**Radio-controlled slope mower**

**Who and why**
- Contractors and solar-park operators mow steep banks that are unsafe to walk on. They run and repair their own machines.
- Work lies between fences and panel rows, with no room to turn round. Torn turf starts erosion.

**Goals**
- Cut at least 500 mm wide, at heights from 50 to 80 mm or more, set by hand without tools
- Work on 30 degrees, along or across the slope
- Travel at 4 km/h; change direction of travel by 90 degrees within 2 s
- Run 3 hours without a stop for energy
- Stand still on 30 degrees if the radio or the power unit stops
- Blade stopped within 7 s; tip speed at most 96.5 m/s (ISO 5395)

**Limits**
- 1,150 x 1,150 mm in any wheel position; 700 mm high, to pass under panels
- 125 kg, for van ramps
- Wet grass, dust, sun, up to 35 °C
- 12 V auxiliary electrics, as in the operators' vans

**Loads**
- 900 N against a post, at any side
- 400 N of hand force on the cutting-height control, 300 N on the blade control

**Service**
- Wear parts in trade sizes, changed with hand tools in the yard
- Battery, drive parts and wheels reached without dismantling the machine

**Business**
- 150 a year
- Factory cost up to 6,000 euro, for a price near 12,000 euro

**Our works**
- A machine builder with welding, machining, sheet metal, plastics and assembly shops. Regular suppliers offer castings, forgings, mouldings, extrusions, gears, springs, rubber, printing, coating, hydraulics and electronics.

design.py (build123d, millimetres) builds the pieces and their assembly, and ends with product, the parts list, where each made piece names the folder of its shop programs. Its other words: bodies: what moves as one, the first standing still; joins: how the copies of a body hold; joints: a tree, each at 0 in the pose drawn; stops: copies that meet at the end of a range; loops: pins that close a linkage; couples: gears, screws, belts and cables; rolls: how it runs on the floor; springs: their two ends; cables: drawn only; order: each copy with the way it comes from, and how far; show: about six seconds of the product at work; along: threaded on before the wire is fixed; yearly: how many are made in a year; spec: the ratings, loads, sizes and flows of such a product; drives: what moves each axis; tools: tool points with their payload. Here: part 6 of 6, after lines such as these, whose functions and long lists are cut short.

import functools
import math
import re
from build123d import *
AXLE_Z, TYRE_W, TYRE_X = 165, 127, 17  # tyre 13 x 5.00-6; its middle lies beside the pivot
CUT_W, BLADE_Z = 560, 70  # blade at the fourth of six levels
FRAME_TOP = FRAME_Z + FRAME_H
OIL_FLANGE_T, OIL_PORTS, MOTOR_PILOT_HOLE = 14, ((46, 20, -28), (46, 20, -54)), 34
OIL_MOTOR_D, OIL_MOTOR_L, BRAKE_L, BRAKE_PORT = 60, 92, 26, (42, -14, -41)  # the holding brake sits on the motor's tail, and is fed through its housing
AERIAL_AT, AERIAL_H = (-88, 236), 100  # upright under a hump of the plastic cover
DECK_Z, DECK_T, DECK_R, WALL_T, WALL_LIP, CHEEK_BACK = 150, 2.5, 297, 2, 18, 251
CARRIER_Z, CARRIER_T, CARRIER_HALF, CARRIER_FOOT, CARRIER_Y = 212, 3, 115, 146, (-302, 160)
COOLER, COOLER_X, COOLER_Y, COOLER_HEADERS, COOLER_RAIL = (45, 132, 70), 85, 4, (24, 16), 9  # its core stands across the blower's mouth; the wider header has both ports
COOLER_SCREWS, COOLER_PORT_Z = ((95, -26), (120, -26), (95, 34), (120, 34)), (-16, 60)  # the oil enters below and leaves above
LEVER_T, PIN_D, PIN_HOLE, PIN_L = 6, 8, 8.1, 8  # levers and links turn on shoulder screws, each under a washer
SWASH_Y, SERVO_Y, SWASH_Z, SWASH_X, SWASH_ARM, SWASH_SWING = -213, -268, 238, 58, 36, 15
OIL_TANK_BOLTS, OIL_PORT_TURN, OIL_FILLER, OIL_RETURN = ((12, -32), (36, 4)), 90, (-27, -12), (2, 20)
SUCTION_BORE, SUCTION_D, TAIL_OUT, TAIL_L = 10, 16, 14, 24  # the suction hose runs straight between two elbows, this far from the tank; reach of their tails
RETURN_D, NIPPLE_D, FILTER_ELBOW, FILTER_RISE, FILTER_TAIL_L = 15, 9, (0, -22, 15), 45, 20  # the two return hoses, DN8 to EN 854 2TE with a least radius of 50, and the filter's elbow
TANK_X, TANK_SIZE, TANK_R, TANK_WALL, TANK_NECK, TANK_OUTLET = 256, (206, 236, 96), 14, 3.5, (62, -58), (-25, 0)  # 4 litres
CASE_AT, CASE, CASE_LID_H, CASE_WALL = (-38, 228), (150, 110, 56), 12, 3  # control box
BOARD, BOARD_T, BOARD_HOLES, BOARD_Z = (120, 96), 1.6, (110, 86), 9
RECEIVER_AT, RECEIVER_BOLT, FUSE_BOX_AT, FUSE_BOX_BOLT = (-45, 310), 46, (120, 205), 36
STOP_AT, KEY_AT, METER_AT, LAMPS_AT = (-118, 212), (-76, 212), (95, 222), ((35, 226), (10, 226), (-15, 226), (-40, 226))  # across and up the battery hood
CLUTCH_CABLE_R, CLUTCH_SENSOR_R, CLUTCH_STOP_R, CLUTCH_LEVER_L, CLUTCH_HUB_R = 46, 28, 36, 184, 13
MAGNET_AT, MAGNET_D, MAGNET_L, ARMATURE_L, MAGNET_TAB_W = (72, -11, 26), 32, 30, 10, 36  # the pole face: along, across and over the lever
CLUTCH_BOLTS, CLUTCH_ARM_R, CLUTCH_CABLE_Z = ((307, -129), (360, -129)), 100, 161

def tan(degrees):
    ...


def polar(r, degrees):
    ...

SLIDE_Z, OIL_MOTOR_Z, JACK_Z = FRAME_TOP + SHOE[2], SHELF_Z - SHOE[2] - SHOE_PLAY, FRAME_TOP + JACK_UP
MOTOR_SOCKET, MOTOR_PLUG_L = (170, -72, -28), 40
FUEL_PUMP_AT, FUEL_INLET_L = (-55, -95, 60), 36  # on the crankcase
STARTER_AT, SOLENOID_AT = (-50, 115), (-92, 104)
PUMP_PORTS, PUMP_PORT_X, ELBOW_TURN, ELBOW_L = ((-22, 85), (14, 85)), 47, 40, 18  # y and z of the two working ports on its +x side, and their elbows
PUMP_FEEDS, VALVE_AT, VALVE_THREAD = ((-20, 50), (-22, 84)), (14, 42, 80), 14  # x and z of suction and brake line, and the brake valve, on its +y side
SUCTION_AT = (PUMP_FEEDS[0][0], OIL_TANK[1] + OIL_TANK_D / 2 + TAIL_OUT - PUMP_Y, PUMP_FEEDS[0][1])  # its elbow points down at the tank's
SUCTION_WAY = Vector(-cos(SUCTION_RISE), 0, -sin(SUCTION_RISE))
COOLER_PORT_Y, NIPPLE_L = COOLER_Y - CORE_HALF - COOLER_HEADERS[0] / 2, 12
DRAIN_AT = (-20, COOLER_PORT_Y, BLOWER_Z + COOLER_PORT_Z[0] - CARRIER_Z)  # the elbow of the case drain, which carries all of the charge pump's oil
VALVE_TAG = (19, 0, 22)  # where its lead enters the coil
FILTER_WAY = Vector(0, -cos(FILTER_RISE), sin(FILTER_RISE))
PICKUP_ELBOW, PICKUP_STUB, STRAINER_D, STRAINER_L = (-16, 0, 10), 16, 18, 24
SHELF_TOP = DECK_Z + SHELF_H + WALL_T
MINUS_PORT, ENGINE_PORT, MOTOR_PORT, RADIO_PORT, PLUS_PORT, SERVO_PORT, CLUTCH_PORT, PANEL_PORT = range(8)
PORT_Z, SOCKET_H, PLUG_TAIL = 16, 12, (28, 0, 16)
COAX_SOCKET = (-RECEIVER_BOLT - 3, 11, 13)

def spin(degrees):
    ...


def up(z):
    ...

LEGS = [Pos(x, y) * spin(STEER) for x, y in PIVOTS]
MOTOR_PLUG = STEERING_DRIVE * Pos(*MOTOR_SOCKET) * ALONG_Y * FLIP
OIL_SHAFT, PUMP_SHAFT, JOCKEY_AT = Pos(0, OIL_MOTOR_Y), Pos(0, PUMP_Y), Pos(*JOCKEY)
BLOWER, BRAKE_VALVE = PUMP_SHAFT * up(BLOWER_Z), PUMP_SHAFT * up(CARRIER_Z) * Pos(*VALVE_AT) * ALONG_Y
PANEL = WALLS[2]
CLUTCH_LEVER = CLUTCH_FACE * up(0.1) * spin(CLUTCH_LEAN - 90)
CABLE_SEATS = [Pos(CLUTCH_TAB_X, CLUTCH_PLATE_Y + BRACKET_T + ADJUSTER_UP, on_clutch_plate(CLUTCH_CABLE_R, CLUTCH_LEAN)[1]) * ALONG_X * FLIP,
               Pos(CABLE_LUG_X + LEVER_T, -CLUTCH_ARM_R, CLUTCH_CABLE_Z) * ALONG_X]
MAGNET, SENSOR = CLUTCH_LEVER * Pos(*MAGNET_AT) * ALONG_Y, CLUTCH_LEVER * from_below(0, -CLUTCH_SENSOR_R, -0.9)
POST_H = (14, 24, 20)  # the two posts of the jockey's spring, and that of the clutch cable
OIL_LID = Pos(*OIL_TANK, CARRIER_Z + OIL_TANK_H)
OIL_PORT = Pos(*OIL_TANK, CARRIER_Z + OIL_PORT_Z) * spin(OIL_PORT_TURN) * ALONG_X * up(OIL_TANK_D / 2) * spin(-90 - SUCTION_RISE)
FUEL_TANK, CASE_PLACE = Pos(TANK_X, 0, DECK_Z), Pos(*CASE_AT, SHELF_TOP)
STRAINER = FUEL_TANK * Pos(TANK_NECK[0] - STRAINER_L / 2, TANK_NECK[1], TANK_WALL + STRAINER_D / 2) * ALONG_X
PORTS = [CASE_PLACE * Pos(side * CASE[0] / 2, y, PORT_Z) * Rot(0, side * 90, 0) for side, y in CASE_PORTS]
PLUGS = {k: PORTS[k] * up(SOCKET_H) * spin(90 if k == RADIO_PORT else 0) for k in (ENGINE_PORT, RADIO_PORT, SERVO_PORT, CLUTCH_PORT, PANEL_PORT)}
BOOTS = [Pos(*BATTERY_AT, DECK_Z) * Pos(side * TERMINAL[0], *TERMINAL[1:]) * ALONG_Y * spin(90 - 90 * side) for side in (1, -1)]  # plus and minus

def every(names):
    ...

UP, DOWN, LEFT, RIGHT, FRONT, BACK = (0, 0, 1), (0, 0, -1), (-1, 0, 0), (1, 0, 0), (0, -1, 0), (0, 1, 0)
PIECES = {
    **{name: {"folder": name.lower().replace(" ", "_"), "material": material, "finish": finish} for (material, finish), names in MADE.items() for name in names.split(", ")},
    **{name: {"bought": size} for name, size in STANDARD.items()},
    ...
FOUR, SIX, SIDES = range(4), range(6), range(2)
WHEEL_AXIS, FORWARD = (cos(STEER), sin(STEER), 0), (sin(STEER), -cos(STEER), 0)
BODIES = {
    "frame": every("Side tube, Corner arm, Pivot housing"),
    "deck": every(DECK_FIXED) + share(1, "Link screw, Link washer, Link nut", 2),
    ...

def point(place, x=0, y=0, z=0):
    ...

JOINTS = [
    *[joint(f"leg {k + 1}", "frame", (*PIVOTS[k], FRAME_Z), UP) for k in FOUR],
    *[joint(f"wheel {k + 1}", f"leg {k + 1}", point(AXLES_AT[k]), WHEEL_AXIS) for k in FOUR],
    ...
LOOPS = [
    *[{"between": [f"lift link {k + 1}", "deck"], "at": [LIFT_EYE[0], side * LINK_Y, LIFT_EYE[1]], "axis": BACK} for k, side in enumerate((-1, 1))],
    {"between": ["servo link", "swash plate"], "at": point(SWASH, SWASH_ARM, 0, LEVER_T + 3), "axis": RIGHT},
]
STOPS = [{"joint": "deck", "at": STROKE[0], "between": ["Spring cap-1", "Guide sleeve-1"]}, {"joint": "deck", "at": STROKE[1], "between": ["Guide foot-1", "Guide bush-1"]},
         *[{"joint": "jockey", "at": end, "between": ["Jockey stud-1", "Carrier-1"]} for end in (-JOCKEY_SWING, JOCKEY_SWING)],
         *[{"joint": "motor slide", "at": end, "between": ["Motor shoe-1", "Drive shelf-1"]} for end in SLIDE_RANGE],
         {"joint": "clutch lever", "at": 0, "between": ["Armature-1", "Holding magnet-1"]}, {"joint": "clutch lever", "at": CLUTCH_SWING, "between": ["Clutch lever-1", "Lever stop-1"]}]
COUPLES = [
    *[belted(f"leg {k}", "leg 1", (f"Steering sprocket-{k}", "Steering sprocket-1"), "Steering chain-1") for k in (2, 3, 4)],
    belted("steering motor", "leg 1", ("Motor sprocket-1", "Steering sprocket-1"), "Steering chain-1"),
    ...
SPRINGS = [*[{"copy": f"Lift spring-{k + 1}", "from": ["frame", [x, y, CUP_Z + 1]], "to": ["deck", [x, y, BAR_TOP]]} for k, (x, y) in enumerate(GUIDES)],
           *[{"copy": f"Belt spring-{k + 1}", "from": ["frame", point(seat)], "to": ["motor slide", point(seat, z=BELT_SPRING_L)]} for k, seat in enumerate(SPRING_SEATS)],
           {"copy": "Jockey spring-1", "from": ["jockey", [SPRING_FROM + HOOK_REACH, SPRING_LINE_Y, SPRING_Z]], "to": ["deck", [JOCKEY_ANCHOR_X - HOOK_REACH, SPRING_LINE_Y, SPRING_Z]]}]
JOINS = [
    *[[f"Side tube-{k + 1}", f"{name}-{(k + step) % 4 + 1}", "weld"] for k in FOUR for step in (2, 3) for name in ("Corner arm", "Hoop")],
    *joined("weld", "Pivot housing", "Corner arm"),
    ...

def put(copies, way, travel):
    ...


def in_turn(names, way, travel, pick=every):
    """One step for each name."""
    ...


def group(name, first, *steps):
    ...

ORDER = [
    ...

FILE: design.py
    group("cover", every("Cover"), *in_turn("Intake hood, Intake screw", UP, 20), put(every("Intake nut"), DOWN, 15)), put(["@cover"], UP, 190), *in_turn("Cover washer, Cover screw", UP, 15),
]


# ================================================================ cables and hoses
def cable(d, finish, *way, bend=0):
    """Runs straight between the corners of its way, and bends round them at that radius, or at 3.5 diameters. It lies on the deck, until the way names another body."""
    points, through = [Vector(p) for p in way if not isinstance(p, str)], []
    bodies = [next((name for name in way[k::-1] if isinstance(name, str)), "deck") for k, p in enumerate(way) if not isinstance(p, str)]
    for k, p in enumerate(points):
        come, go = (p - points[k - 1]).normalized() if k else None, (points[k + 1] - p).normalized() if k < len(points) - 1 else None
        reach = (bend or 3.5 * d) * tan(come.get_angle(go) / 2) if come is not None and go is not None else 0
        through += [[bodies[k], [round(v, 2) for v in p + heading * reach * side], [round(v, 4) for v in heading]] for side, heading in ((-1, come), (1, go)) if heading is not None]
    return {"d": d, "finish": finish, "through": through}


def terminal(k, beyond):
    """From the board's k-th terminal block, straight out towards its gland or socket."""
    return point(PORTS[k], z=BOARD[0] / 2 - CASE[0] / 2 - 1), point(PORTS[k], z=beyond)


def plug_tail(k, beyond):
    """From the end of the k-th plug, straight on."""
    return point(PLUGS[k], *PLUG_TAIL), point(PLUGS[k] * Pos(*PLUG_TAIL), beyond)


def pump_elbow(k, beyond):
    y, z = PUMP_PORTS[k]
    return [point(PUMP_SHAFT * Pos(PUMP_PORT_X, y, CARRIER_Z + z) * spin(ELBOW_TURN), ELBOW_L + out) for out in (0, beyond)]


def motor_port(k):
    """From the frame's side, round into the oil motor."""
    x, y, z = point(OIL_SHAFT * up(OIL_MOTOR_Z), *(*OIL_PORTS, BRAKE_PORT)[k])
    return "frame", (HOSE_X[k], HOSE_RISE_Y[k], z), "motor slide", (HOSE_X[k], y, z), (x, y, z)


RED, SHEATH, HOSE = "red plastic", "black plastic", "black rubber"
HOSE_X, HOSE_RISE_Y, HOSE_BEND_R, BOWDEN_BEND_R = (156, 156, 142), (60, 75, 70), 70, 60  # the two pressure hoses, DN8 to EN 857 1SC with a least radius of 55, and the brake line rise past the engine
FUSE_TOP, STARTER_STUD, EARTH_STUD = DECK_Z + 38, (*SOLENOID_AT, CARRIER_Z + 60), (-77, 68, 250)
SOLENOID_TAG = point(Pos(*SOLENOID_AT, 310), *polar(17, 115))
PANEL_LOOM = [(*KEY_AT, -45), *((*at, -22) for at in LAMPS_AT[::-1]), (*METER_AT, -24)]  # looped from each device's back to the next
FUEL_INLET, FUEL_OUTLET = point(Pos(*FUEL_PUMP_AT), FUEL_INLET_L, 0, CARRIER_Z), FUEL_TANK * Pos(*TANK_OUTLET, TANK_SIZE[2])
CLUTCH_NIPPLE, SENSOR_TAG = point(CLUTCH_LEVER, CLUTCH_CABLE_R, 0, LEVER_T + POST_H[2]), point(SENSOR, z=14)
DRAIN, BRAKE_FEED = point(PUMP_SHAFT * up(CARRIER_Z) * Pos(*DRAIN_AT), 8 + NIPPLE_L), point(PUMP_SHAFT * up(CARRIER_Z), PUMP_FEEDS[1][0], 58, PUMP_FEEDS[1][1])
COOLER_IN, COOLER_OUT = (point(BLOWER, x - NIPPLE_L, COOLER_PORT_Y, z) for x, z in zip((COOLER_X + COOLER[0] / 2 - 7, COOLER_X), COOLER_PORT_Z))
FILTER_IN, SERVO_TAG = [point(OIL_LID * Pos(*OIL_RETURN) * Pos(*FILTER_ELBOW), *FILTER_WAY * (FILTER_TAIL_L + out)) for out in (55, 0)], (127, SERVO_Y + 34, SWASH_Z)
# Rails: battery 12 V 18 Ah, charged at 10 A by the alternator through the 30 A fuse; with the steering running a fifth of the time, the mower takes 8 A.
# The starter takes 80 A straight from the battery, and returns through the earth strap.
# Main rail, 12 V through the 40 A fuse to the board (J5, J1; 6 mm2), and there through relay K1 and a shunt: steering motor 24 A from the bridge (J3; 2 x 4 mm2); starter solenoid 3 A
# from the 7.5 A fuse F1 and relay K2 (J2); pump servo 3 A and brake valve 0.8 A (switched by Q13) from the 5 A fuse F3 (J6). By the shunt the processor holds the rail to 30 A, and
# shuts the bridge after 2 s there. Relay K3 earths the ignition whenever it drops (J2).
# Keyed rail, 12 V from the 5 A fuse F2 out through the key switch and back (J8): clutch sensor, and holding magnet 0.3 A (switched by Q12; J7); receiver 0.1 A (J4); lamps and
# hour meter 0.1 A (J8); and the board's regulator, which gives 5 V, 0.1 A to the processor. With the key off, nothing draws on the battery.
# A suppressor on each of the two rails clamps it at 24.4 V, under the 27 V of the gate drivers and the 30 V of the MOSFETs.
# The stop button (J8) and the receiver's safety relay (J4) lie in series with the three relays' coils and the holding magnet. Opening either, whatever the processor does, cuts steering,
# starter, servo and brake valve, earths the ignition and frees the clutch lever: springs then set the pump to neutral, and close the holding brake and the blade brake.
# The processor also closes the holding brake whenever the travel stick rests. It drops the magnet at the transmitter's word, while the mower drives on, and before each start.
# It feeds the magnet again only with K1 open, so that the lever is pulled in by hand on a braked mower that can neither drive nor steer.
# The power leads leave the control box through glands, all others through plugs. The cable ties that hold leads and hoses along their ways are left out
CABLES = [
    cable(7, RED, point(BOOTS[0], 6, -4, 4.5), point(BOOTS[0], 55, -4, 4.5), (90, 190, 222), (45, 148, 222), (-60, 148, 222), (*SOLENOID_AT, 230), STARTER_STUD),
    cable(7, SHEATH, point(BOOTS[1], 6, 0, 4.5), point(BOOTS[1], 32, 0, 4.5), (-147, 140, 225), EARTH_STUD),
    cable(5, RED, point(BOOTS[0], 6, 4, 4.5), point(BOOTS[0], 70, 4, 4.5), (110, 225, 210), (110, 225, FUSE_TOP)),
    cable(4, RED, (42, 118, CARRIER_Z + 130), (42, 132, 262), (138, 132, 262), (138, 205, 228), (138, 205, FUSE_TOP)),
    cable(5, RED, *terminal(PLUS_PORT, 70), (*point(PORTS[PLUS_PORT], z=70)[:2], FUSE_TOP)),
    cable(5, SHEATH, *terminal(MINUS_PORT, 42), (-155, 110, 250), EARTH_STUD),
    *[cable(4, SHEATH, *terminal(k, -8)) for k in PLUGS],
    cable(5, SHEATH, *plug_tail(ENGINE_PORT, 30), (-110, 141, 310), SOLENOID_TAG),
    cable(3, SHEATH, SOLENOID_TAG, (-125, 115, 318), (-125, 70, 322), (-125, 70, CARRIER_Z + 130)),
    cable(10, SHEATH, *terminal(MOTOR_PORT, 70), (-185, 310, 295), "frame", (-195, 200, 388), (-204, 120, 420), (-204, 20, 420), point(MOTOR_PLUG, z=MOTOR_PLUG_L + 40), point(MOTOR_PLUG, z=MOTOR_PLUG_L)),
    cable(5, SHEATH, *plug_tail(RADIO_PORT, 21), (RECEIVER_AT[0] - RECEIVER_BOLT + 7, 300, SHELF_TOP + 14)),
    cable(3, SHEATH, point(Pos(*RECEIVER_AT, SHELF_TOP), *COAX_SOCKET), (-125, 321, SHELF_TOP + COAX_SOCKET[2]), (-125, 290, 275), (-125, 205, 305), "frame", (-88, 285, 350), (*AERIAL_AT, 385), (*AERIAL_AT, FRAME_TOP - 20)),
    cable(5, SHEATH, *plug_tail(SERVO_PORT, 23), (124, 172, 197), (124, -150, 200), (127, -190, SWASH_Z), SERVO_TAG),
    cable(3, SHEATH, SERVO_TAG, (112, -205, 250), (100, -174, 278), (55, -174, 278), point(BRAKE_VALVE * Pos(*VALVE_TAG), 10), point(BRAKE_VALVE, *VALVE_TAG)),
    cable(4, SHEATH, *plug_tail(CLUTCH_PORT, 23), (152, 238, 197), (152, 160, 186), (147, 122, 186), (147, -161, 186), (200, -161, 240), (265, -161, 240), SENSOR_TAG),
    cable(3, SHEATH, SENSOR_TAG, *(point(CLUTCH_LEVER, *p) for p in ((23, 28, -15), (23, 28, MAGNET_AT[2]), (36, 12, MAGNET_AT[2]), (MAGNET_AT[0] - MAGNET_D / 2, 12, MAGNET_AT[2])))),
    cable(6, SHEATH, *plug_tail(PANEL_PORT, 50), (75, 335, 170), (145, 335, 170), (145, 255, 175), point(PANEL, *STOP_AT, -85), point(PANEL, *STOP_AT, -47)),  # its loop lets the hood come off, to reach the plug
    cable(4, SHEATH, point(PANEL, *STOP_AT, -47), (108, 273, 262), (84, 273, 262), point(PANEL, *KEY_AT, -45)),

    *[cable(2.5, SHEATH, point(PANEL, *a), point(PANEL, *a[:2], min(a[2], b[2]) - 11), point(PANEL, *b[:2], min(a[2], b[2]) - 11), point(PANEL, *b)) for a, b in zip(PANEL_LOOM, PANEL_LOOM[1:])],
    cable(14, HOSE, *pump_elbow(1, 124), *motor_port(0), bend=HOSE_BEND_R),
    cable(14, HOSE, pump_elbow(0, 0)[0], (HOSE_X[1], -168, 280), (HOSE_X[1], -105, 280), *motor_port(1), bend=HOSE_BEND_R),
    cable(8, HOSE, BRAKE_FEED, (BRAKE_FEED[0], -128, BRAKE_FEED[2]), (HOSE_X[2], -112, 300), *motor_port(2)),
    cable(SUCTION_D, HOSE, point(OIL_PORT, TAIL_L, 0, TAIL_OUT), point(PUMP_SHAFT * up(CARRIER_Z) * Pos(*SUCTION_AT), *SUCTION_WAY * TAIL_L)),  # pushed on before the tank is screwed down
    cable(RETURN_D, HOSE, DRAIN, COOLER_IN),
    cable(RETURN_D, HOSE, COOLER_OUT, (60, *COOLER_OUT[1:]), (10, -287, COOLER_OUT[2]), *FILTER_IN),
    cable(7, HOSE, point(FUEL_OUTLET, *PICKUP_ELBOW), (130, 0, 256), (112, -70, 262), (70, -102, 272), (20, FUEL_INLET[1], FUEL_INLET[2]), FUEL_INLET),
    cable(5, HOSE, point(FUEL_OUTLET, z=-PICKUP_STUB), (226, 20, 175), point(STRAINER, z=-50), point(STRAINER)),
    cable(5, SHEATH, "clutch lever", CLUTCH_NIPPLE, "deck", point(CABLE_SEATS[0], z=30), (143, -CLUTCH_ARM_R, 282), (143, -CLUTCH_ARM_R, CLUTCH_CABLE_Z),
          "clutch arm", (0, -CLUTCH_ARM_R, CLUTCH_CABLE_Z), bend=BOWDEN_BEND_R),
]


product = {
    "name": "Radio-controlled slope mower",
    "yearly": 150,
    "pieces": PIECES,
    "bodies": BODIES,
    "joins": JOINS,
    "joints": JOINTS,
    "stops": STOPS,
    "loops": LOOPS,
    "couples": COUPLES,
    "springs": SPRINGS,
    "rolls": {"along": FORWARD, "wheels": [[f"wheel {k + 1}", f"Tyre-{k + 1}"] for k in FOUR], "driven_by": "wheel 1"},
    "drives": [
        {"joint": "leg 1", "by": ["Steering motor-1", "Steering motor shaft-1"], "rated": 72, "peak": 90, "speed": 62, "brake": True},
        # All four wheels together: rated and peak are what the motor gives at 80 and 100 bar. At 440 N a run the belt carries 246 dry and 161 wet; a slope of 30 degrees takes 155.
        # The holding brake gives 205 against the 116 of that slope.
        {"joint": "wheel 1", "by": ["Oil motor-1", "Oil motor shaft-1"], "rated": 170, "peak": 210, "speed": 385, "with": "leg 1", "brake": True},
        {"joint": "blade", "by": ["Engine-1", "Crankshaft-1"], "rated": 11.5, "peak": 11.5, "speed": 18360, "brake": True},
        {"joint": "servo", "by": ["Servo-1", "Servo output-1"], "rated": 8, "peak": 8, "speed": 30},
    ],
    "tools": [{"on": "Blade-1", "at": [0, 0, BLADE_Z], "payload_kg": 0}],
    "cables": CABLES,
    "order": ORDER,
    "show": [
        {"move": {"height plunger": 6}, "seconds": 0.3},
        {"move": {"deck": -20}, "seconds": 0.8},
        {"move": {"height plunger": 0, "blade": 360}, "seconds": 0.4},
        {"move": {"servo": 12, "wheel 1": 180, "blade": 1800}, "seconds": 1.2},
        {"move": {"servo": 0, "leg 1": 180, "blade": 3240}, "seconds": 3},
        {"move": {"servo": 12, "wheel 1": 360, "blade": 4680}, "seconds": 1.2},
    ],
    "spec": {"grams": 125000, "size": [None, None, 600], "volts": 12, "loads": [
        {"joint": "height lever", "newtons": 400},
        {"joint": "clutch lever", "newtons": 300},
        {"on": "Bumper-1", "newtons": 900, "way": BACK},  # all that the tyres can push
        {"on": "Rim-1", "newtons": 240, "way": WHEEL_AXIS, "at": point(LEGS[0], TYRE_X)},  # a lower wheel across a slope of 30 degrees
    ]},
}
